Hello,

We build rack servers and need an adapter card that connects one server to a storage switch or disk array over Fibre Channel: one optical port, 2 Gb/s, also working at 1 Gb/s, over at least 250 m of 50 micron multimode fibre. Our cables end in duplex LC plugs. We expect to take 100,000 cards a year.

The card goes into 64-bit PCI and PCI-X slots, keyed for 3.3 V or 5 V. Older machines supply no 3.3 V at the slot. Slots are 20.32 mm apart, with the standard 14.48 mm above the board and 2.67 mm below it. The chassis takes full-height PCI brackets, 120 mm from toe to screw ledge, lying against the inside of the rear wall. Next year our 2U servers will need the same adapter. Their slots take boards up to 167.64 x 64.41 mm. A two-port version is also likely. I don't want to pay for a new board each time.

Cards ship installed, so keep each under 85 g. Allow 7.5 W at most. Our fans move 1.5 m/s along the card and the air leaves through our own grille; it may warm by 10 °C. Use is indoors. Someone will trip over a cable, so the port must stand a 40 N straight pull. The server must still pass Class A radio emissions.

Technicians replace the whole card with one screwdriver and never repair it on site. From behind the rack they must see link and activity. Some sites want the laser dark at start-up and others want it lit, so the installer must be able to choose without software.

We aim for 140 dollars per card, built and tested. Our contract manufacturer has moulding, machining, press work, die casting, plating, painting, board fabrication and both surface-mount and wave-solder lines, and buys from the usual component and hardware suppliers.

Regards,
Server purchasing

The designer's answer:

**What the slot and the cable demand**

The host and its cables fix three faces: the 64-bit card edge, the full-height bracket and the duplex LC port. Between them I have to settle four things.

- **Cable pull.** 40 N acts outward at the port, 3.5 mm above the board. It must reach the chassis without dragging the board along the slot.
- **Heat.** The main loads are the controller at 3 W, the buffer memory at about 0.7 W and the transceiver at 0.45 W. I rate the card at 6 W.
- **Room below the board.** 2.67 mm has to hold solder tails and the bracket's fastening.
- **Variants.** The 2U servers and the two-port version should reuse this bare board.

**A low board on a tall bracket**

| Choice | Taken | Alternative | Why the alternative loses |
|---|---|---|---|
| Board height | 64.41 mm | full height, 106.68 mm | adds 167.64 x 42.27 x 1.57 mm of FR4, about 21 g, making 91 g; the 2U servers need a second board |
| Optical port | soldered transceiver | pluggable module in a cage | adds a cage and connector for a swap that the technicians never make |
| Two-port version | second set of holes, left empty | separate board | second layout and qualification |
| Main supplies | two step-down converters from 5 V | linear regulators | if the controller takes its 3 W at 2.5 V, a regulator burns 3 W more; with memory and transceiver the card reaches about 7.7 W |
| Lamps | one two-level block, 4.8 mm wide | two blocks side by side | 9.6 mm needed; 8.55 mm is free between transceiver and screw head |
| Laser setting | three-pin header and jumper | slide switch | a dearer part for a setting made once |
| 5 V input | 2.5 A fuse on the card | the host's protection alone | sized for a whole server, it can let a shorted card burn |

The board is 167.64 x 64.41 x 1.57 mm. The port sits at y = 40.7 mm and the spare port at 23 mm. Their 17.7 mm spacing leaves 4.2 mm between two 13.5 mm transceivers. The controller serves two ports from the start.

The controller's lower side is 20 mm above the contact edge, near the middle of the contacts, to keep the bus tracks short. I estimate 20 to 31 mm for the lower 32 bits, against 38 mm allowed. This has to be measured on the finished layout.

The fuse sits 20 mm above the contact edge, near the last 5 V contacts, and feeds both converters. At 6 W the card draws 6 / 5 = 1.2 A. A 2.5 A fuse can carry three quarters of its rating, 1.9 A, all the time.

**Getting 40 N from the plug to the chassis**

The pull goes from the transceiver's housing into its two 1 mm studs. If they carry it alone, the shear is 40 / (2 x 0.785) = 25 MPa. The pins and shield leads share it.

The board passes the pull to two M3 screws at y = 4.9 and 58.8 mm. The upper one takes the larger part: 40 x (40.7 - 4.9) / 53.9 = 27 N. At 0.4 N m each screw clamps with up to 0.4 / (0.2 x 0.003) = 670 N, less what the drag of its locking patch takes. With a friction coefficient of 0.15 that holds up to 100 N before the board slips. The upper screw needs 27 / 0.15 = 180 N, or 0.11 N m, so the patch's drag must stay under 0.29 N m.

The bracket's ears lie under the board, so the screws go in from the component side. The 2.67 mm limit decides the thread:

- A nut 2.4 mm high under a 0.86 mm ear hangs 3.26 mm down and fails.
- A thread in the plain sheet has only 0.86 / 0.5 = 1.7 turns.
- A collar extruded from the hole's own metal gives 1.66 mm of thread, or 3.3 turns.
- An M3 x 4 screw ends 4 - 1.57 = 2.43 mm below the board. A 5 mm screw would reach 3.43 mm.

The pull presses the blade against the chassis wall, which backs it. How far the slot keeps the board from tilting is still to be worked out. Without the slot, the upper ear would bend under 27 N x 5.5 mm = 149 N mm. On a section of 7.9 x 0.86² / 6 = 0.97 mm³ that is about 150 MPa, above the 140 MPa at which the softest DC01 can yield, so the ear may have to be 9 mm wide.

**Closing the port against radio leakage**

The bracket's window is the standard 14.22 x 10.16 mm. Around the 13.5 x 9.6 mm transceiver it leaves gaps of 0.36 mm at the sides and 0.28 mm above and below. I choose a transceiver with a spring collar. Its ten fingers stand 0.6 mm proud, so the window presses them in by 0.24 and 0.32 mm and they touch all four edges. The ears and screws tie the bracket to the board's ground.

**Cooling without a sink or a fan**

I take the worst lane, filled everywhere to the height of the tallest part and with a neighbour that uses its full underside allowance. The free depth is 20.32 - 1.57 - 9.7 - 2.67 = 6.38 mm. Over 64.41 mm that is 411 mm², which passes 0.62 l/s at 1.5 m/s. The air then warms by 6 / (1.2 x 1.0 x 0.62) = 8 °C. Since the air leaves by the host's grille, the bracket needs no vents.

**Pieces and how they are made at 100,000 a year**

| Piece | Material | Process | What it asks of the shape |
|---|---|---|---|
| Board | FR4, eight layers, gold fingers | etch, laminate, drill, plate, rout, bevel | 0.6 mm radius in inside corners; three tooling holes |
| Bracket | DC01 steel, 0.86 mm, nickel plated | progressive die, edges brushed | one thickness; 0.8 mm bend radius; reliefs beside the ears |
| Screws, 2 | plated steel | bought, M3 x 4 with locking patch | 3.2 mm holes in the board |
| Transceiver | plastic housing, zinc nose, sheet cover, spring-steel collar | bought, aligned and sealed | standard 2 x 5 pin pattern |
| Controller | 35 mm ball-grid package with copper spreader | bought from a foundry | flat lands, reflow |
| Lamp block | nylon, two 3 mm lamps | bought | four leads and a peg |
| Header, jumper | brass pins; bronze contact | bought | 2.54 mm pitch |
| Inductors, 2 | ferrite, 2.2 µH, 3.3 A | bought | reflow |
| Fuse | glass epoxy with tinned copper ends, 2.5 A, slow | bought | reflow |
| Labels, 4 | polyester film | bought on a roll | flat bare board |

The die suits the bracket because one tool pierces, threads, trims and makes all three bends. Cutting and folding each blank separately would repeat that handling 100,000 times a year, against the cost aim. Steel takes the thread in its own metal, and nickel is enough indoors.

The memories, converter chips and other small parts are bought and reflowed too; they aren't in the model yet.

**Order of assembly**

1. Reflow the controller, inductors, fuse and small parts.
2. Insert and solder the transceiver, lamp block and header.
3. Push the jumper onto pins 2 and 3, which keeps the laser off at reset. Pins 1 and 2 turn it on.
4. Slide the bracket over the transceiver's nose, ears under the board.
5. Drive both screws from above.
6. Test, then apply the labels.

**Check against the request**

| Target | Verdict |
|---|---|
| 64-bit slot, both keyings | the edge fits: three notches, 1.57 mm thick; 5 V signals at the controller are to be tested |
| No 3.3 V at the slot | met: all supplies come from 5 V |
| 14.48 mm above, 2.67 mm below | met at nominal sizes: 9.7 mm over the board, 2.43 mm below; missed when a screw at the long end of its tolerance, 4.24 mm, meets a board 10% thin: 4.24 - 1.41 = 2.83 mm; screws must be ordered at 4.0 mm at most, which gives 2.59 mm |
| Full-height bracket, 120 mm | met: 120 mm from toe to the flange's underside |
| 2U servers | board met at 167.64 x 64.41 mm; bracket missed: the blade length and flange of a short one are still to be worked out, and the model doesn't have it |
| Two-port version | board met; bracket missed: it needs a second window and lamp holes, which the model doesn't have, and the 17.7 - 14.22 = 3.5 mm web between the windows has to be proved in the press tool |
| Under 85 g | met: about 70 g (board 30, bracket 15, other modelled parts 20, small parts 5) |
| 7.5 W | met: draws 4.7 W, rated 6 W |
| Air warms by 10 °C at most | met: 8 °C by calculation |
| 40 N pull | to be tested, solder joints included |
| Class A emissions | to be tested |
| 1 and 2 Gb/s, 250 m | to be tested; the port takes duplex LC plugs |
| One-screwdriver swap | met: one chassis screw |
| Link and activity visible | met: two lamps beside the port |
| Laser choice without software | met: jumper |
| 100,000 a year | the processes suit it; line capacity and chip supply are still to be confirmed |
| 140 dollars | not costed: prices for parts, assembly and test have to be added up before release; the soldered port, shared board, stamped bracket and absence of a sink serve it |

These weak spots remain:

- Out of the chassis, the tall bracket has no support above the low board. I estimate that about 5 N across the flange's end bends it near the upper ear. Fitted, the chassis screw holds that end. For handling, a stiffening bead running beside the window and on past the upper ear has to be designed before the die is made.
- A dead laser means replacing the whole card.
- The controller has no heat sink, so its own temperature must be measured in the warmest host; above its maker's limit it needs one.
- The fuse opens on a short, but it can hold a weaker fault of 2.5 A, or 12.5 W. That could overheat the card, so a current limiter has to be added at the 5 V input.

design.py (build123d, millimetres) builds the pieces and their assembly, and ends with product, the parts list, where each made piece names the folder of its shop programs. Its other words: bodies: what moves as one, the first standing still; joins: how the copies of a body hold; joints: a tree, each at 0 in the pose drawn; holds_by: the pair that keeps a setting, or hand, or load; flexible: thin and springy; stops: copies that meet at the end of a range; order: each copy with the way it comes from, and how far; show: about six seconds of the product at work; stands: false if it is held, hung or bolted down; mounted: what a wall, door or bench holds; comes_out: pulls right out; part_of: the larger machine; yearly: how many are made in a year; spec: the ratings, loads, sizes and flows of such a product; tools: tool points with their payload.

FILE: design.py
"""Single-port 2 Gb/s Fibre Channel adapter: a low-profile PCI-X card on a full-height bracket."""
from build123d import *

# On the card, x runs from the bracket's end, y from the fingers' edge, z from the component side.

# Board: PCI low profile, 64-bit edge with 3.3 V and 5 V keys
BOARD_L, BOARD_H, BOARD_T = 167.64, 64.41, 1.57
FOOT_W, TAB_H, ROUTER_R = 15, 8.26, 0.6
TAB_FROM, TAB_TO = 40.77, 163.1
KEY_XS, KEY_W, TAB_CHAMFER = (56.21, 104.47, 120.98), 1.85, 0.4
FINGER_PITCH = 1.27
BEVEL_ANGLE, BEVEL_DEPTH = 20, 1.6
SCREW_X, SCREW_YS, SCREW_HOLE = 7.5, (4.9, 58.8), 3.2
TOOLING_HOLES, TOOLING_D = [(16.3, 59.1), (162, 59.1), (162, 21.7)], 3.2
PORT_Y, SPARE_PORT_Y = 40.7, 23
LAMP_Y, SPARE_LAMP_Y = 51.5, 12.2
HEADER_AT, SPARE_HEADER_AT = (27.6, 59.3), (27.6, 13.4)
CONTROLLER_AT = (95.5, 37.6)
INDUCTORS_AT = [(138.9, 59.9), (138.9, 41.8)]
FUSE_AT = (121, 20)  # near the last 5 V contacts

# Bracket: PCI full height
SHEET, BEND_R, CORNER_R, END_R = 0.86, 0.8, 0.5, 1.5
EDGE_R = 0.2  # on all cut edges, which the installer's hand meets
BRACKET_X = -1.9  # outer face
BLADE_L, BLADE_W, BLADE_Z = 120, 18.42, 6.4
FLANGE_Y, FLANGE_L, FLANGE_W, FLANGE_SHIFT, NECK_L = 100.36, 11.43, 18.7, 2.9, 5.5
SLOT_W, SLOT_X = 4.42, 5.08  # for the chassis's 6-32 screw
NOTCH_W, NOTCH_DEPTH, NOTCH_Z = 3.05, 4, 3
TOE_W, TOE_L, TOE_HOLE_D, TOE_HOLE_Y = 10.19, 6.8, 4.4, -6.9
WINDOW_W, WINDOW_H = 14.22, 10.16  # small form factor panel opening
LAMP_HOLE_D = 3.6  # 0.35 all round the lenses, for the scatter of the ears' bends
EAR_W, RELIEF_W, RELIEF_Z = 7.9, 1.2, 0
THREAD_D, COLLAR_H = 3, 0.8  # extruded from the hole's own metal and roll-tapped M3, 3.3 turns
TOE_Y = FLANGE_Y - BLADE_L
BLADE_TOP, BLADE_BOTTOM = BLADE_Z + BLADE_W / 2, BLADE_Z - BLADE_W / 2
FLANGE_TOP = BLADE_TOP - FLANGE_SHIFT
FLANGE_BOTTOM = FLANGE_TOP - FLANGE_W
EAR_HOLE_X = SCREW_X - BRACKET_X

# Screw: ISO 7045 M3 x 4, driven to 0.4 N m
SCREW_L, HEAD_D, HEAD_RIM, HEAD_H = 4, 5.6, 1, 2.4
CROSS_L, CROSS_W, CROSS_DEPTH = 3, 0.7, 1.5

# Transceiver: small form factor 2 x 5, measured from the front of its nose
NOSE_X = -9.5
MODULE_L, MODULE_W, MODULE_H, SKIN = 48.9, 13.5, 9.6, 0.2
LIP_L, LIP_H, NOSE_L, COVER_FROM = 3, 6.6, 12.5, 13.3
LC_PITCH, LC_PORT, LC_Z, LC_CATCH, LC_STOP = 6.25, 4.69, 3.5, 3.8, 9.9  # duplex LC receptacle
LATCH_SLOT, LATCH_TOP, LIP_SLOT = 2.4, 8.4, 3.7
LC_FLOOR = 9.1  # behind the catch: the plug's front, at 8.6, has 0.5 to spare for the latch to drop in
BARREL_D, BARREL_L, FERRULE_D = 2.9, 4.05, 1.25  # IEC 61754-20, from the ferrule's stop to the barrel's mouth
SPRING_PITCH, SPRING_W, SPRING_SLIT, SPRING_TAPER = 5, 1.1, 0.15, 0.3
SPRING_ROOT, SPRING_KNEE, SPRING_CROWN, SPRING_TIP = 4, 5, 8.3, 10.2
CROWN_RISE, TIP_RISE = 0.6, 0.35  # free; the window presses the crowns in by 0.24 and 0.32, at 0.3 to 0.4 N and 600 MPa
FOIL, SEAM, WAIST, EDGE_GAP = 0.12, 0.2, 0.4, 0.3  # the collar's strip and seam, and the room for its fingers' tips
LANCE_X, LANCE_D = 14.2, 1.7
FLAP_RELIEF_W, FLAP_RELIEF_L = 0.5, 1
STUD_X, PIN_X, PIN_PITCH, PIN_ROW = 20.4, 38.2, 1.778, 5.08
PIN_D, PIN_HOLE, STUD_D, STUD_HOLE, TAIL = 0.46, 0.81, 1, 1.4, 3.2
MODULE_PINS = ([(PIN_X + i * PIN_PITCH, -PIN_ROW) for i in range(5)]
               + [(PIN_X + i * PIN_PITCH, PIN_ROW) for i in reversed(range(5))])
MODULE_STUDS = [(STUD_X, -PIN_ROW), (STUD_X, PIN_ROW)]
SIDE_LEADS = [(25, -(MODULE_W - SKIN) / 2), (27.6, (MODULE_W - SKIN) / 2)]
REAR_LEADS = [(MODULE_L - SKIN / 2, -PIN_ROW), (MODULE_L - SKIN / 2, PIN_ROW)]

# Lamp block: two 3 mm lamps, measured from its front face
BLOCK_X, BLOCK_L, BLOCK_W, BLOCK_H = -0.4, 10, 4.8, 9.6
LENS_D, LENS_R, LENS_OUT, LENS_IN, LENS_ZS = 2.9, 1.3, 2.2, 3, (2.5, 7.6)
LEAD, LEAD_HOLE, LEAD_PITCH, LEAD_XS = 0.5, 0.9, 2.54, (7, 9.55)
PEG_X, PEG_D, PEG_HOLE = 4.55, 1.1, 1.3

# Header and jumper: 2.54 pitch
HEADER_PITCH, HEADER_PIN, HEADER_OUT, HEADER_HOLE = 2.54, 0.64, 6, 1
JUMPER_W, JUMPER_H, JUMPER_WALL, CONTACT_GRIP = 2.4, 6, 0.4, 0.04

# Controller: 35 mm plastic ball grid with a heat spreader
CHIP, BALL_PITCH, BALL_ROWS, BALL_H, SUBSTRATE_T = 35, 1.27, 26, 0.55, 0.56
CAP, CAP_H, CAP_CORNER, CAP_DRAFT, SPREADER_D, SPREADER_T = 30, 1.17, 3.8, 28, 24, 0.3
CHIP_CORNER, DIMPLE_AT, DIMPLE_D, DIMPLE_DEPTH = 0.8, (-11.5, 11.5), 1, 0.1

# Inductor: a drum core in an eight-sided shield
SHIELD_W, SHIELD_H, SHIELD_R, CORE_D, CORE_GAP = 6.5, 4.8, 1.5, 4.6, 0.3

# Fuse: a 3.2 x 1.6 chip; its body stands back from its ends by the step
FUSE_L, FUSE_W, FUSE_H, FUSE_END, FUSE_STEP = 3.2, 1.6, 0.8, 0.5, 0.05

# Labels, of stock sizes: length, width, corner radius
FILM = 0.1
PART_LABEL, PART_LABEL_AT = (38.1, 9.5, 1.6), (66.4, 13.5)
SERIAL_LABEL, SERIAL_LABELS_AT = (31.75, 6.35, 1.6), [(102.8, 11.8), (139.3, 11.8)]
MARK_LABEL, MARK_LABEL_AT = (9.5, 9.5, 0.8), (65.1, 56.1)
LASER_LABEL, LASER_LABEL_X = (28, 11.4, 1), 34.2
SIDE_LABEL, SIDE_LABEL_X = (29, 4.5, 1), 32.5

UP = (Align.CENTER, Align.CENTER, Align.MIN)
DOWN = (Align.CENTER, Align.CENTER, Align.MAX)
AHEAD = (Align.MIN, Align.CENTER, Align.MIN)


def board_outline():
    with BuildSketch() as outline:
        Polygon((0, 0), (FOOT_W, 0), (FOOT_W, TAB_H), (TAB_FROM, TAB_H), (TAB_FROM, 0), (TAB_TO, 0),
                (TAB_TO, TAB_H), (BOARD_L, TAB_H), (BOARD_L, BOARD_H), (0, BOARD_H), align=None)
        fillet([v for v in outline.vertices() if abs(v.Y - TAB_H) < 0.01 and v.X < BOARD_L - 1], ROUTER_R)
        with Locations(*[(x, 0) for x in KEY_XS]):
            SlotOverall(2 * TAB_H, KEY_W, rotation=90, mode=Mode.SUBTRACT)
        chamfer([v for v in outline.vertices().group_by(Axis.Y)[0] if v.X > FOOT_W + 1], TAB_CHAMFER)
    return outline.sketch


def make_board():
    with BuildPart() as board:
        extrude(board_outline(), BOARD_T)
        with Locations(Location((TAB_FROM, BEVEL_DEPTH, BOARD_T), (BEVEL_ANGLE, 0, 0))):
            Box(BOARD_L, 4 * BEVEL_DEPTH, BOARD_T, align=AHEAD, mode=Mode.SUBTRACT)
        with Locations(Location((TAB_FROM, BEVEL_DEPTH, 0), (180 - BEVEL_ANGLE, 0, 0))):
            Box(BOARD_L, 4 * BEVEL_DEPTH, BOARD_T, align=AHEAD, mode=Mode.SUBTRACT)
        with BuildSketch():
            with Locations(*[(SCREW_X, y) for y in SCREW_YS]):
                Circle(SCREW_HOLE / 2)
            with Locations(*TOOLING_HOLES):
                Circle(TOOLING_D / 2)
            with Locations((NOSE_X, PORT_Y), (NOSE_X, SPARE_PORT_Y)):
                with Locations(*MODULE_PINS):
                    Circle(PIN_HOLE / 2)
                with Locations(*MODULE_STUDS, *SIDE_LEADS, *REAR_LEADS):
                    Circle(STUD_HOLE / 2)
            with Locations((BLOCK_X, LAMP_Y), (BLOCK_X, SPARE_LAMP_Y)):
                with Locations((PEG_X, 0)):
                    Circle(PEG_HOLE / 2)
                with Locations(*[(x, 0) for x in LEAD_XS]), GridLocations(0, LEAD_PITCH, 1, 2):
                    Circle(LEAD_HOLE / 2)
            with Locations(HEADER_AT, SPARE_HEADER_AT), GridLocations(HEADER_PITCH, 0, 3, 1):
                Circle(HEADER_HOLE / 2)
        extrude(amount=BOARD_T, mode=Mode.SUBTRACT)
    return board.part


def blade_edge(toe_z, blade_z, flange_z):
    """One long edge of the blade from toe to neck, as (y, z); its steps slant at 45 degrees."""
    shoulder, neck = TOE_Y + TOE_L, FLANGE_Y - NECK_L
    return [(TOE_Y, toe_z), (shoulder, toe_z), (shoulder + abs(blade_z - toe_z), blade_z),
            (neck, blade_z), (neck + abs(blade_z - flange_z), flange_z)]


TOP_EDGE = blade_edge(BLADE_Z + TOE_W / 2, BLADE_TOP, FLANGE_TOP)
BOTTOM_EDGE = blade_edge(BLADE_Z - TOE_W / 2, BLADE_BOTTOM, FLANGE_BOTTOM)


def make_bracket():
    bend_y, ear_bend_z = FLANGE_Y - BEND_R, BEND_R - BOARD_T
    with BuildPart() as bracket:
        with BuildSketch(Plane.YZ) as blade:
            Polygon(*BOTTOM_EDGE, (bend_y, FLANGE_BOTTOM), (bend_y, FLANGE_TOP), *TOP_EDGE[::-1], align=None)
            fillet(blade.vertices().filter_by_position(Axis.X, TOE_Y + 1, bend_y - 1), CORNER_R)
            fillet(blade.vertices().group_by(Axis.X)[0], END_R)
            with Locations((PORT_Y, MODULE_H / 2)):
                RectangleRounded(WINDOW_W, WINDOW_H, CORNER_R, mode=Mode.SUBTRACT)
            with Locations(*[(LAMP_Y, z) for z in LENS_ZS]):
                Circle(LAMP_HOLE_D / 2, mode=Mode.SUBTRACT)
            with Locations((TOE_HOLE_Y, BLADE_Z)):
                Circle(TOE_HOLE_D / 2, mode=Mode.SUBTRACT)
            with Locations(*[(y, BLADE_BOTTOM) for y in SCREW_YS]):
                Rectangle(EAR_W + RELIEF_W, 2 * (ear_bend_z - BLADE_BOTTOM), mode=Mode.SUBTRACT)
                with GridLocations(EAR_W + RELIEF_W, 0, 2, 1):
                    SlotOverall(2 * (RELIEF_Z - BLADE_BOTTOM), RELIEF_W, rotation=90, mode=Mode.SUBTRACT)
        extrude(amount=SHEET)

        # the flange, bent outward
        with BuildSketch(Plane.XZ.offset(-bend_y)):
            with Locations((0, FLANGE_BOTTOM)):
                Rectangle(SHEET, FLANGE_W, align=Align.MIN)
        revolve(axis=Axis((-BEND_R, bend_y, 0), (0, 0, 1)), revolution_arc=90)
        with BuildSketch(Plane.XZ.offset(-FLANGE_Y)) as flange:
            with Locations((-FLANGE_L, FLANGE_BOTTOM)):
                Rectangle(FLANGE_L - BEND_R, FLANGE_W, align=Align.MIN)
            fillet(flange.vertices().group_by(Axis.X)[0], END_R)
            with Locations((-SLOT_X, FLANGE_BOTTOM)):
                SlotCenterToCenter(2 * (BLADE_BOTTOM - FLANGE_BOTTOM), SLOT_W, rotation=90, mode=Mode.SUBTRACT)
            with Locations((-FLANGE_L, NOTCH_Z)):
                RectangleRounded(2 * NOTCH_DEPTH, NOTCH_W, CORNER_R, mode=Mode.SUBTRACT)
        extrude(amount=-SHEET)

        # the ears, bent in under the board
        with BuildSketch(Plane.XY.offset(ear_bend_z)):
            with Locations(*[(SHEET / 2, y) for y in SCREW_YS]):
                Rectangle(SHEET, EAR_W)
        revolve(axis=Axis((SHEET + BEND_R, 0, ear_bend_z), (0, -1, 0)), revolution_arc=90)
        with BuildSketch(Plane.XY.offset(-BOARD_T)):
            with Locations(*[(EAR_HOLE_X, y) for y in SCREW_YS]):
                Rectangle(EAR_HOLE_X - SHEET - BEND_R, EAR_W, align=(Align.MAX, Align.CENTER))
                Circle(EAR_W / 2)
        extrude(amount=-SHEET)

        # the cut edges, rounded toward both faces of the sheet
        across = [e for e in bracket.edges() if abs(e.length - SHEET) < 0.001]
        cut_faces = [f for f in bracket.faces() if any(e in across for e in f.edges())]
        fillet([e for f in cut_faces for e in f.edges() if e not in across], EDGE_R)

        # the tapped collars
        with Locations(*[(EAR_HOLE_X, y, -BOARD_T) for y in SCREW_YS]):
            Cylinder((THREAD_D + SHEET) / 2, SHEET + COLLAR_H, align=DOWN)
            Cylinder(THREAD_D / 2, SHEET + COLLAR_H, align=DOWN, mode=Mode.SUBTRACT)
    return bracket.part


def make_screw():
    with BuildPart() as screw:
        Cylinder(HEAD_D / 2, HEAD_H, align=UP)
        fillet(screw.edges().sort_by(Axis.Z)[-1], HEAD_H - HEAD_RIM)
        Cylinder(THREAD_D / 2, SCREW_L, align=DOWN)
        with Locations((0, 0, HEAD_H)), PolarLocations(0, 2, angular_range=180):
            Box(CROSS_L, CROSS_W, CROSS_DEPTH, align=DOWN, mode=Mode.SUBTRACT)
    return screw.part


def make_label(length, width, radius):
    with BuildPart() as label:
        with BuildSketch():
            RectangleRounded(length, width, radius)
        extrude(amount=FILM)
    return label.part


def make_transceiver_nose():
    with BuildPart() as nose:
        with Locations((0, 0, FOIL)):
            Box(NOSE_L, MODULE_W - 2 * FOIL, MODULE_H - 2 * FOIL, align=AHEAD)
        with BuildSketch(Plane.YZ.offset(SPRING_CROWN)), Locations((0, MODULE_H / 2)):  # a waist under the fingers' tips
            Rectangle(MODULE_W, MODULE_H)
            Rectangle(MODULE_W - 2 * (FOIL + WAIST), MODULE_H - 2 * (FOIL + WAIST), mode=Mode.SUBTRACT)
        extrude(amount=SPRING_TIP + EDGE_GAP - SPRING_CROWN, mode=Mode.SUBTRACT)
        with Locations((0, 0, LIP_H)):
            Box(LIP_L, MODULE_W, MODULE_H, align=AHEAD, mode=Mode.SUBTRACT)
        floor = LC_Z - LC_PORT / 2
        with GridLocations(0, LC_PITCH, 1, 2):
            with Locations((0, 0, floor)):
                Box(NOSE_L, LC_PORT, LC_PORT, align=AHEAD, mode=Mode.SUBTRACT)
                Box(NOSE_L, LATCH_SLOT, LATCH_TOP - floor, align=AHEAD, mode=Mode.SUBTRACT)
            with Locations((LC_CATCH, 0, floor)):  # room for the latch's ears behind the catches
                Box(NOSE_L, LC_PORT, LATCH_TOP - floor, align=AHEAD, mode=Mode.SUBTRACT)
            with Locations((0, 0, floor)):
                Box(LIP_L, LIP_SLOT, MODULE_H, align=AHEAD, mode=Mode.SUBTRACT)
    return nose.part


def make_transceiver_housing():
    with BuildPart() as housing:
        with Locations((NOSE_L, 0, 0)):
            Box(MODULE_L - SKIN - NOSE_L, MODULE_W - 2 * SKIN, MODULE_H - SKIN, align=AHEAD)
        with Locations((NOSE_L, 0, LC_Z - LC_PORT / 2)), GridLocations(0, LC_PITCH, 1, 2):  # the ports' floors
            Box(LC_CATCH + LC_FLOOR - NOSE_L, LC_PORT, LC_PORT, align=AHEAD, mode=Mode.SUBTRACT)
        with Locations(Plane.YZ.offset(LC_CATCH + LC_STOP)), Locations((0, LC_Z)), GridLocations(LC_PITCH, 0, 2, 1):
            Cylinder(BARREL_D / 2, BARREL_L, align=DOWN)
            Cylinder(FERRULE_D / 2, BARREL_L, align=DOWN, mode=Mode.SUBTRACT)
    return housing.part


def make_transceiver_cover():
    with BuildPart() as cover:
        with Locations((COVER_FROM, 0, 0)):
            Box(MODULE_L - COVER_FROM, MODULE_W, MODULE_H, align=AHEAD)
        fillet(cover.edges().group_by(Axis.Z)[-1].sort_by(Axis.X)[1:], 2 * SKIN)
        Box(MODULE_L - SKIN, MODULE_W - 2 * SKIN, MODULE_H - SKIN, align=AHEAD, mode=Mode.SUBTRACT)
        with Locations((LANCE_X, 0, MODULE_H)):
            Cylinder(LANCE_D / 2, SKIN, arc_size=180, rotation=(0, 0, -90), align=(Align.CENTER, Align.MIN, Align.MAX), mode=Mode.SUBTRACT)
        with Locations((MODULE_L, 0, MODULE_H)), GridLocations(0, MODULE_W - 4 * SKIN - FLAP_RELIEF_W, 1, 2):  # reliefs at the rear flap's bend
            Box(2 * FLAP_RELIEF_L, FLAP_RELIEF_W, 2 * FLAP_RELIEF_L, mode=Mode.SUBTRACT)
        with Locations(*SIDE_LEADS):
            Box(STUD_D, SKIN, TAIL, align=DOWN)
        with Locations(*REAR_LEADS):
            Box(SKIN, STUD_D, TAIL, align=DOWN)
    return cover.part


def spring_finger():
    """A leaf that is fast at its root and free at its tip; the window's rim rides up its ramp to the crown."""
    ridge = [(SPRING_ROOT, 0), (SPRING_KNEE, 0), (SPRING_CROWN, CROWN_RISE), (SPRING_TIP, TIP_RISE)]
    with BuildPart() as finger:
        with BuildSketch(Plane.XZ):
            Polygon(*[(x, z - FOIL) for x, z in ridge], *ridge[::-1], align=None)
        extrude(amount=SPRING_W / 2, both=True)
        with BuildSketch(), Locations((SPRING_TIP, 0)), GridLocations(0, SPRING_W, 1, 2):
            Ellipse(3 * SPRING_TAPER, SPRING_TAPER)
        extrude(amount=CROWN_RISE, mode=Mode.SUBTRACT)
    return finger.part


def make_transceiver_collar():
    """Wrapped round the nose from strip; ten lanced fingers press on all four edges of the window."""
    roots = [Location((0, i * SPRING_PITCH, MODULE_H)) for i in (-1, 0, 1)]
    roots += [Location((0, i * SPRING_PITCH, 0), (180, 0, 0)) for i in (-1, 0, 1)]
    roots += [Location((0, s * MODULE_W / 2, (MODULE_H + i * SPRING_PITCH) / 2), (-90 * s, 0, 0)) for s in (-1, 1) for i in (-1, 1)]
    finger = spring_finger()
    with BuildPart() as collar:
        with BuildSketch(Plane.YZ.offset(LIP_L)):
            with Locations((0, MODULE_H / 2)):
                RectangleRounded(MODULE_W, MODULE_H, 2 * FOIL)
                Rectangle(MODULE_W - 2 * FOIL, MODULE_H - 2 * FOIL, mode=Mode.SUBTRACT)
            with Locations((SPRING_PITCH / 2, 0)):
                Rectangle(SEAM, 4 * FOIL, mode=Mode.SUBTRACT)
        extrude(amount=NOSE_L - LIP_L)
        with Locations(*roots):
            with Locations((SPRING_ROOT, 0, -FOIL)):
                Box(SPRING_TIP + SPRING_SLIT - SPRING_ROOT, SPRING_W + 2 * SPRING_SLIT, FOIL, align=AHEAD, mode=Mode.SUBTRACT)
            add(finger)
        with Locations((-NOSE_X - EDGE_GAP, 0, -CROWN_RISE)):  # those underneath end ahead of the board's edge
            Box(NOSE_L, MODULE_W, CROWN_RISE, align=AHEAD, mode=Mode.SUBTRACT)
    return collar.part


def make_transceiver_pins():
    with BuildPart() as pins:
        with Locations(*MODULE_PINS):
            Cylinder(PIN_D / 2, TAIL, align=DOWN)
        with Locations(*MODULE_STUDS):
            Cylinder(STUD_D / 2, TAIL, align=DOWN)
    return pins.part


def make_lamp_leads():
    with BuildPart() as leads:
        for x, z in zip(LEAD_XS, LENS_ZS):
            with Locations((0, 0, z)), GridLocations(0, LEAD_PITCH, 1, 2):
                with Locations((LENS_IN, 0, -LEAD / 2)):
                    Box(x + LEAD / 2 - LENS_IN, LEAD, LEAD, align=AHEAD)
                with Locations((x, 0, 0)):
                    Box(LEAD, LEAD, z + TAIL, align=DOWN)
    return leads.part


def make_lamp_block():
    with BuildPart() as block:
        Box(BLOCK_L, BLOCK_W, BLOCK_H, align=AHEAD)
        with Locations((PEG_X, 0, 0)):
            Cylinder(PEG_D / 2, BOARD_T, align=DOWN)
        with BuildSketch(Plane.YZ):
            with Locations(*[(0, z) for z in LENS_ZS]):
                Circle(LENS_D / 2)
        extrude(amount=LENS_IN, mode=Mode.SUBTRACT)
        with Locations((LEAD_XS[1] - LEAD, 0, 0)), GridLocations(0, LEAD_PITCH, 1, 2):
            Box(BLOCK_L, LEAD, BLOCK_H, align=AHEAD, mode=Mode.SUBTRACT)  # grooves for the leads
        add(make_lamp_leads(), mode=Mode.SUBTRACT)
    return block.part

def make_lens():
    with BuildPart() as lens:
        with BuildSketch(Plane.YZ.offset(-LENS_OUT)):
            Circle(LENS_D / 2)
        extrude(amount=LENS_OUT + LENS_IN)
        fillet(lens.edges().sort_by(Axis.X)[0], LENS_R)
    return lens.part


def make_header_pins():
    with BuildPart() as pins:
        with Locations((0, 0, -TAIL)), GridLocations(HEADER_PITCH, 0, 3, 1):
            Box(HEADER_PIN, HEADER_PIN, TAIL + HEADER_PITCH + HEADER_OUT, align=UP)
    return pins.part

def make_header_bar():
    with BuildPart() as bar:
        Box(3 * HEADER_PITCH, HEADER_PITCH, HEADER_PITCH, align=UP)
        with GridLocations(HEADER_PITCH, HEADER_PITCH, 2, 2):
            Box(HEADER_PIN, HEADER_PIN, HEADER_PITCH, rotation=(0, 0, 45), align=UP, mode=Mode.SUBTRACT)
        add(make_header_pins(), mode=Mode.SUBTRACT)
    return bar.part


def make_jumper():
    with BuildPart() as jumper:
        Box(2 * HEADER_PITCH, JUMPER_W, JUMPER_H, align=UP)
        with Locations((0, 0, JUMPER_WALL)):
            Box(2 * (HEADER_PITCH - JUMPER_WALL), JUMPER_W - 2 * JUMPER_WALL, JUMPER_H, align=UP, mode=Mode.SUBTRACT)
        with GridLocations(HEADER_PITCH, 0, 2, 1):
            Box(HEADER_HOLE, HEADER_HOLE, JUMPER_H, align=UP, mode=Mode.SUBTRACT)
    return jumper.part


def make_jumper_contact():
    """Two sockets and their bridge; the sockets are closer than the pins are thick, and grip them."""
    with BuildPart() as contact:
        with BuildSketch(Plane.XY.offset(JUMPER_WALL)):
            Rectangle(2 * (HEADER_PITCH - JUMPER_WALL), JUMPER_W - 2 * JUMPER_WALL)
            with GridLocations(HEADER_PITCH, 0, 2, 1):
                Rectangle(2 * HEADER_PIN, HEADER_PIN - 2 * CONTACT_GRIP, mode=Mode.SUBTRACT)
        extrude(amount=JUMPER_H - 2 * JUMPER_WALL)
    return contact.part


def make_controller_substrate():
    with BuildPart() as substrate:
        Box(BALL_ROWS * BALL_PITCH, BALL_ROWS * BALL_PITCH, BALL_H, align=UP)  # the field of balls
        with Locations((0, 0, BALL_H)):
            Box(CHIP, CHIP, SUBSTRATE_T, align=UP)
        chamfer(substrate.edges().filter_by(Axis.Z).group_by(Axis.Z)[-1], CHIP_CORNER)
    return substrate.part


def make_controller_cap():
    with BuildPart() as cap:
        with BuildSketch() as foot:
            Rectangle(CAP, CAP)
            chamfer(foot.vertices(), CAP_CORNER)
        extrude(amount=CAP_H, taper=CAP_DRAFT)
        with Locations((0, 0, CAP_H)):
            Cylinder(SPREADER_D / 2, SPREADER_T, align=DOWN, mode=Mode.SUBTRACT)
            with Locations(DIMPLE_AT):  # over ball A1
                Cylinder(DIMPLE_D / 2, DIMPLE_DEPTH, align=DOWN, mode=Mode.SUBTRACT)
    return cap.part


def make_controller_spreader():
    with BuildPart() as spreader:
        Cylinder(SPREADER_D / 2, SPREADER_T, align=DOWN)
    return spreader.part


def make_inductor():
    with BuildPart() as inductor:
        with BuildSketch() as shield:
            RegularPolygon(SHIELD_W / 2, 8, major_radius=False, rotation=22.5)
            fillet(shield.vertices(), SHIELD_R)
        extrude(amount=SHIELD_H)
        chamfer(inductor.edges().group_by(Axis.Z)[-1], CORE_GAP)
        with BuildSketch(Plane.XY.offset(SHIELD_H)):
            Circle(CORE_D / 2 + CORE_GAP)
            Circle(CORE_D / 2, mode=Mode.SUBTRACT)
        extrude(amount=-CORE_GAP, mode=Mode.SUBTRACT)
    return inductor.part


def make_fuse_body():
    with BuildPart() as body:
        with Locations((0, 0, FUSE_STEP)):
            Box(FUSE_L - 2 * FUSE_END, FUSE_W - 2 * FUSE_STEP, FUSE_H - 2 * FUSE_STEP, align=UP)
    return body.part


def make_fuse_ends():
    with BuildPart() as ends:
        with GridLocations(FUSE_L - FUSE_END, 0, 2, 1):
            Box(FUSE_END, FUSE_W, FUSE_H, align=UP)
    return ends.part


def on_card(x, y, z=0):
    return Location((x, y, z - FLANGE_BOTTOM))


if __name__ == "__main__":
    module, lamps, header = on_card(NOSE_X, PORT_Y), on_card(BLOCK_X, LAMP_Y), on_card(*HEADER_AT)
    jumper = header * Location((HEADER_PITCH / 2, 0, HEADER_PITCH))
    cap = on_card(*CONTROLLER_AT, BALL_H + SUBSTRATE_T)
    screw, lens, inductor, serial_label = make_screw(), make_lens(), make_inductor(), make_label(*SERIAL_LABEL)
    assembly = Compound(children=[
        on_card(0, 0, -BOARD_T) * make_board(),  # Board-1
        on_card(BRACKET_X, 0) * make_bracket(),  # Bracket-1
        *[on_card(SCREW_X, y) * screw for y in SCREW_YS],  # Screw
        module * make_transceiver_housing(),  # Transceiver housing-1
        module * make_transceiver_nose(),  # Transceiver nose-1
        module * make_transceiver_cover(),  # Transceiver cover-1
        module * make_transceiver_collar(),  # Transceiver collar-1
        module * make_transceiver_pins(),  # Transceiver pins-1
        module * Location((LASER_LABEL_X, 0, MODULE_H)) * make_label(*LASER_LABEL),  # Transceiver top label-1
        module * Location((SIDE_LABEL_X, -MODULE_W / 2, MODULE_H / 2), (90, 0, 0)) * make_label(*SIDE_LABEL),  # Transceiver side label-1
        lamps * make_lamp_block(),  # Lamp block-1
        lamps * make_lamp_leads(),  # Lamp leads-1
        lamps * Location((0, 0, LENS_ZS[0])) * lens,  # Green LED-1
        lamps * Location((0, 0, LENS_ZS[1])) * lens,  # Yellow LED-1
        header * make_header_bar(),  # Header bar-1
        header * make_header_pins(),  # Header pins-1
        jumper * make_jumper(),  # Jumper-1
        jumper * make_jumper_contact(),  # Jumper contact-1
        on_card(*CONTROLLER_AT) * make_controller_substrate(),  # Controller substrate-1
        cap * make_controller_cap(),  # Controller cap-1
        cap * Location((0, 0, CAP_H)) * make_controller_spreader(),  # Controller spreader-1
        *[on_card(*at) * inductor for at in INDUCTORS_AT],  # Inductor
        on_card(*FUSE_AT) * make_fuse_body(),  # Fuse body-1
        on_card(*FUSE_AT) * make_fuse_ends(),  # Fuse ends-1
        on_card(*PART_LABEL_AT) * make_label(*PART_LABEL),  # Part label-1
        *[on_card(*at) * serial_label for at in SERIAL_LABELS_AT],  # Serial label
        on_card(*MARK_LABEL_AT) * make_label(*MARK_LABEL),  # Mark label-1
    ])

TRANSCEIVER = "optical transceiver, small form factor 2x5, duplex LC, 850 nm, 2.125 GBd, 3.3 V 0.45 W"
LAMPS = "two-level LED indicator, 3 mm, yellow over green, 2 V 10 mA"
HEADER = "three-post jumper header, 2.54 mm pitch, tails 3.2"
JUMPER = "jumper shunt, 2.54 mm pitch, open top"
CONTROLLER = "Fibre Channel controller chip, two ports, PCI-X, 388-ball grid 35 x 35, 3 W"  # a foundry makes it to the card maker's design and ball table
FUSE = "surface-mount chip fuse, 3.2 x 1.6, 2.5 A slow, 32 V, breaks 50 A"
LABEL = "self-adhesive thermal-transfer label, polyester, kiss-cut on a roll of liner, {} x {}"
SOLDERED = ["Controller substrate-1", "Inductor-1", "Inductor-2", "Fuse ends-1", "Transceiver pins-1", "Transceiver cover-1", "Lamp leads-1", "Header pins-1"]
LABELS = ["Part label-1", "Serial label-1", "Serial label-2", "Mark label-1"]

product = {
    "name": "Single-port Fibre Channel host bus adapter",
    "yearly": 100000,
    "pieces": {
        "Board": {"folder": "board", "material": "FR4", "finish": "#17603f plastic"},
        "Bracket": {"folder": "bracket", "material": "steel DC01", "finish": "nickel"},
        "Part label": {"bought": LABEL.format(*PART_LABEL), "material": "PET", "finish": "white plastic", "grams": 0.05},
        "Serial label": {"bought": LABEL.format(*SERIAL_LABEL), "material": "PET", "finish": "white plastic", "grams": 0.03},
        "Mark label": {"bought": LABEL.format(*MARK_LABEL), "material": "PET", "finish": "white plastic", "grams": 0.01},
        "Screw": {"bought": "ISO7045 M3x4", "finish": "nickel"},  # bought with a locking patch on its thread
        "Transceiver housing": {"bought": TRANSCEIVER, "material": "PBT-GF30 V0", "finish": "black plastic", "grams": 6},
        "Transceiver nose": {"bought": TRANSCEIVER, "material": "zinc", "finish": "nickel", "grams": 3},
        "Transceiver cover": {"bought": TRANSCEIVER, "material": "nickel silver", "finish": "nickel", "grams": 2},
        "Transceiver collar": {"bought": TRANSCEIVER, "material": "stainless spring steel 301", "finish": "stainless steel", "grams": 0.4, "flexible": True},
        "Transceiver pins": {"bought": TRANSCEIVER, "material": "brass", "finish": "tin", "grams": 0.1},
        "Transceiver top label": {"bought": TRANSCEIVER, "material": "PET", "finish": "white plastic", "grams": 0.04},
        "Transceiver side label": {"bought": TRANSCEIVER, "material": "PET", "finish": "white plastic", "grams": 0.02},
        "Lamp block": {"bought": LAMPS, "material": "PA6 V0", "finish": "black plastic", "grams": 0.5},
        "Lamp leads": {"bought": LAMPS, "material": "brass", "finish": "tin", "grams": 0.1},
        "Green LED": {"bought": LAMPS, "material": "epoxy", "finish": "#2fa84f plastic", "grams": 0.05},
        "Yellow LED": {"bought": LAMPS, "material": "epoxy", "finish": "#d9c018 plastic", "grams": 0.05},
        "Header bar": {"bought": HEADER, "material": "PBT-GF30 V0", "finish": "black plastic", "grams": 0.06},
        "Header pins": {"bought": HEADER, "material": "brass", "finish": "gold", "grams": 0.12},
        "Jumper": {"bought": JUMPER, "material": "PBT-GF30 V0", "finish": "black plastic", "grams": 0.06},
        "Jumper contact": {"bought": JUMPER, "material": "phosphor bronze", "finish": "gold", "grams": 0.06, "flexible": True},
        "Controller substrate": {"bought": CONTROLLER, "material": "FR4", "finish": "#16301c plastic", "grams": 2},  # a chip laminate on solder balls
        "Controller cap": {"bought": CONTROLLER, "material": "epoxy", "finish": "#3a3836 plastic", "grams": 1.7},
        "Controller spreader": {"bought": CONTROLLER, "material": "copper", "finish": "nickel", "grams": 1.3},
        "Inductor": {"bought": "shielded power inductor 2.2 uH 3.3 A, 6.5 x 4.8", "material": "ferrite", "finish": "black plastic", "grams": 0.7},
        "Fuse body": {"bought": FUSE, "material": "FR4", "finish": "white plastic", "grams": 0.01},
        "Fuse ends": {"bought": FUSE, "material": "copper", "finish": "tin", "grams": 0.01},
    },
    "bodies": {"card": ["Board-1"], "jumper": ["Jumper-1", "Jumper contact-1"]},
    "joins": [[copy, "Board-1", "solder"] for copy in SOLDERED] + [[label, "Board-1", "glue"] for label in LABELS],
    # the jumper stands on pins 2 and 3 (laser off at reset); pulled off, it also goes on 1 and 2 (laser on)
    "joints": [{"name": "jumper", "type": "slide", "on": "card", "moves": "jumper", "axis": [0, 0, 1], "range": [0, HEADER_OUT + 1],
                "at": [HEADER_AT[0] + HEADER_PITCH / 2, HEADER_AT[1], HEADER_PITCH - FLANGE_BOTTOM],
                "comes_out": True, "holds_by": ["Jumper contact-1", "Header pins-1"]}],
    "stops": [{"joint": "jumper", "at": 0, "between": ["Jumper-1", "Header bar-1"]}],
    "order": [
        {"put": ["Board-1"]},  # controller, inductors and fuse are reflowed in one pass with the top side's other parts
        {"put": ["Controller substrate-1", "Controller cap-1", "Controller spreader-1"], "from": [0, 0, 1], "travel": 10},
        {"put": ["Inductor-1", "Inductor-2"], "from": [0, 0, 1], "travel": 10},
        {"put": ["Fuse body-1", "Fuse ends-1"], "from": [0, 0, 1], "travel": 10},
        {"put": [f"Transceiver {p}-1" for p in ("housing", "nose", "cover", "collar", "pins", "top label", "side label")], "from": [0, 0, 1], "travel": 15},
        {"put": ["Lamp block-1", "Lamp leads-1", "Green LED-1", "Yellow LED-1"], "from": [0, 0, 1], "travel": 15},
        {"put": ["Header bar-1", "Header pins-1"], "from": [0, 0, 1], "travel": 15},
        {"put": ["Jumper-1", "Jumper contact-1"], "from": [0, 0, 1], "travel": 12},
        {"put": ["Bracket-1"], "from": [-1, 0, 0], "travel": 25},
        {"put": ["Screw-1", "Screw-2"], "from": [0, 0, 1], "travel": 20},
        {"put": LABELS, "from": [0, 0, 1], "travel": 15},
    ],
    "show": [{"move": {"jumper": HEADER_OUT + 1}, "seconds": 1}, {"move": {"jumper": 0}, "seconds": 1},
             {"light": True, "seconds": 1.5}, {"light": False, "seconds": 0.5}, {"light": True, "seconds": 2}],
    "stands": False, "mounted": ["Bracket-1"], "part_of": "server",
    "spec": {
        "mates": [["Bracket-1", "PCIe bracket"], ["Transceiver nose-1", "LC adapter"]],
        "swap": {"pull": [0, 1, 0], "grip": "Bracket-1", "tools": True},  # the other hand takes the board's top edge
        "air": {"in": [1, 0, 0], "watts": 6, "rise": 10, "m_s": 1.5},  # the host's air, which leaves by the host's grille and not by the bracket
        "volts": 5, "watts": 6, "grams": 70,  # the rating; the circuit draws 4.7 W
        "loads": [{"on": "Transceiver nose-1", "newtons": 40, "way": [-1, 0, 0]}],
    },
}
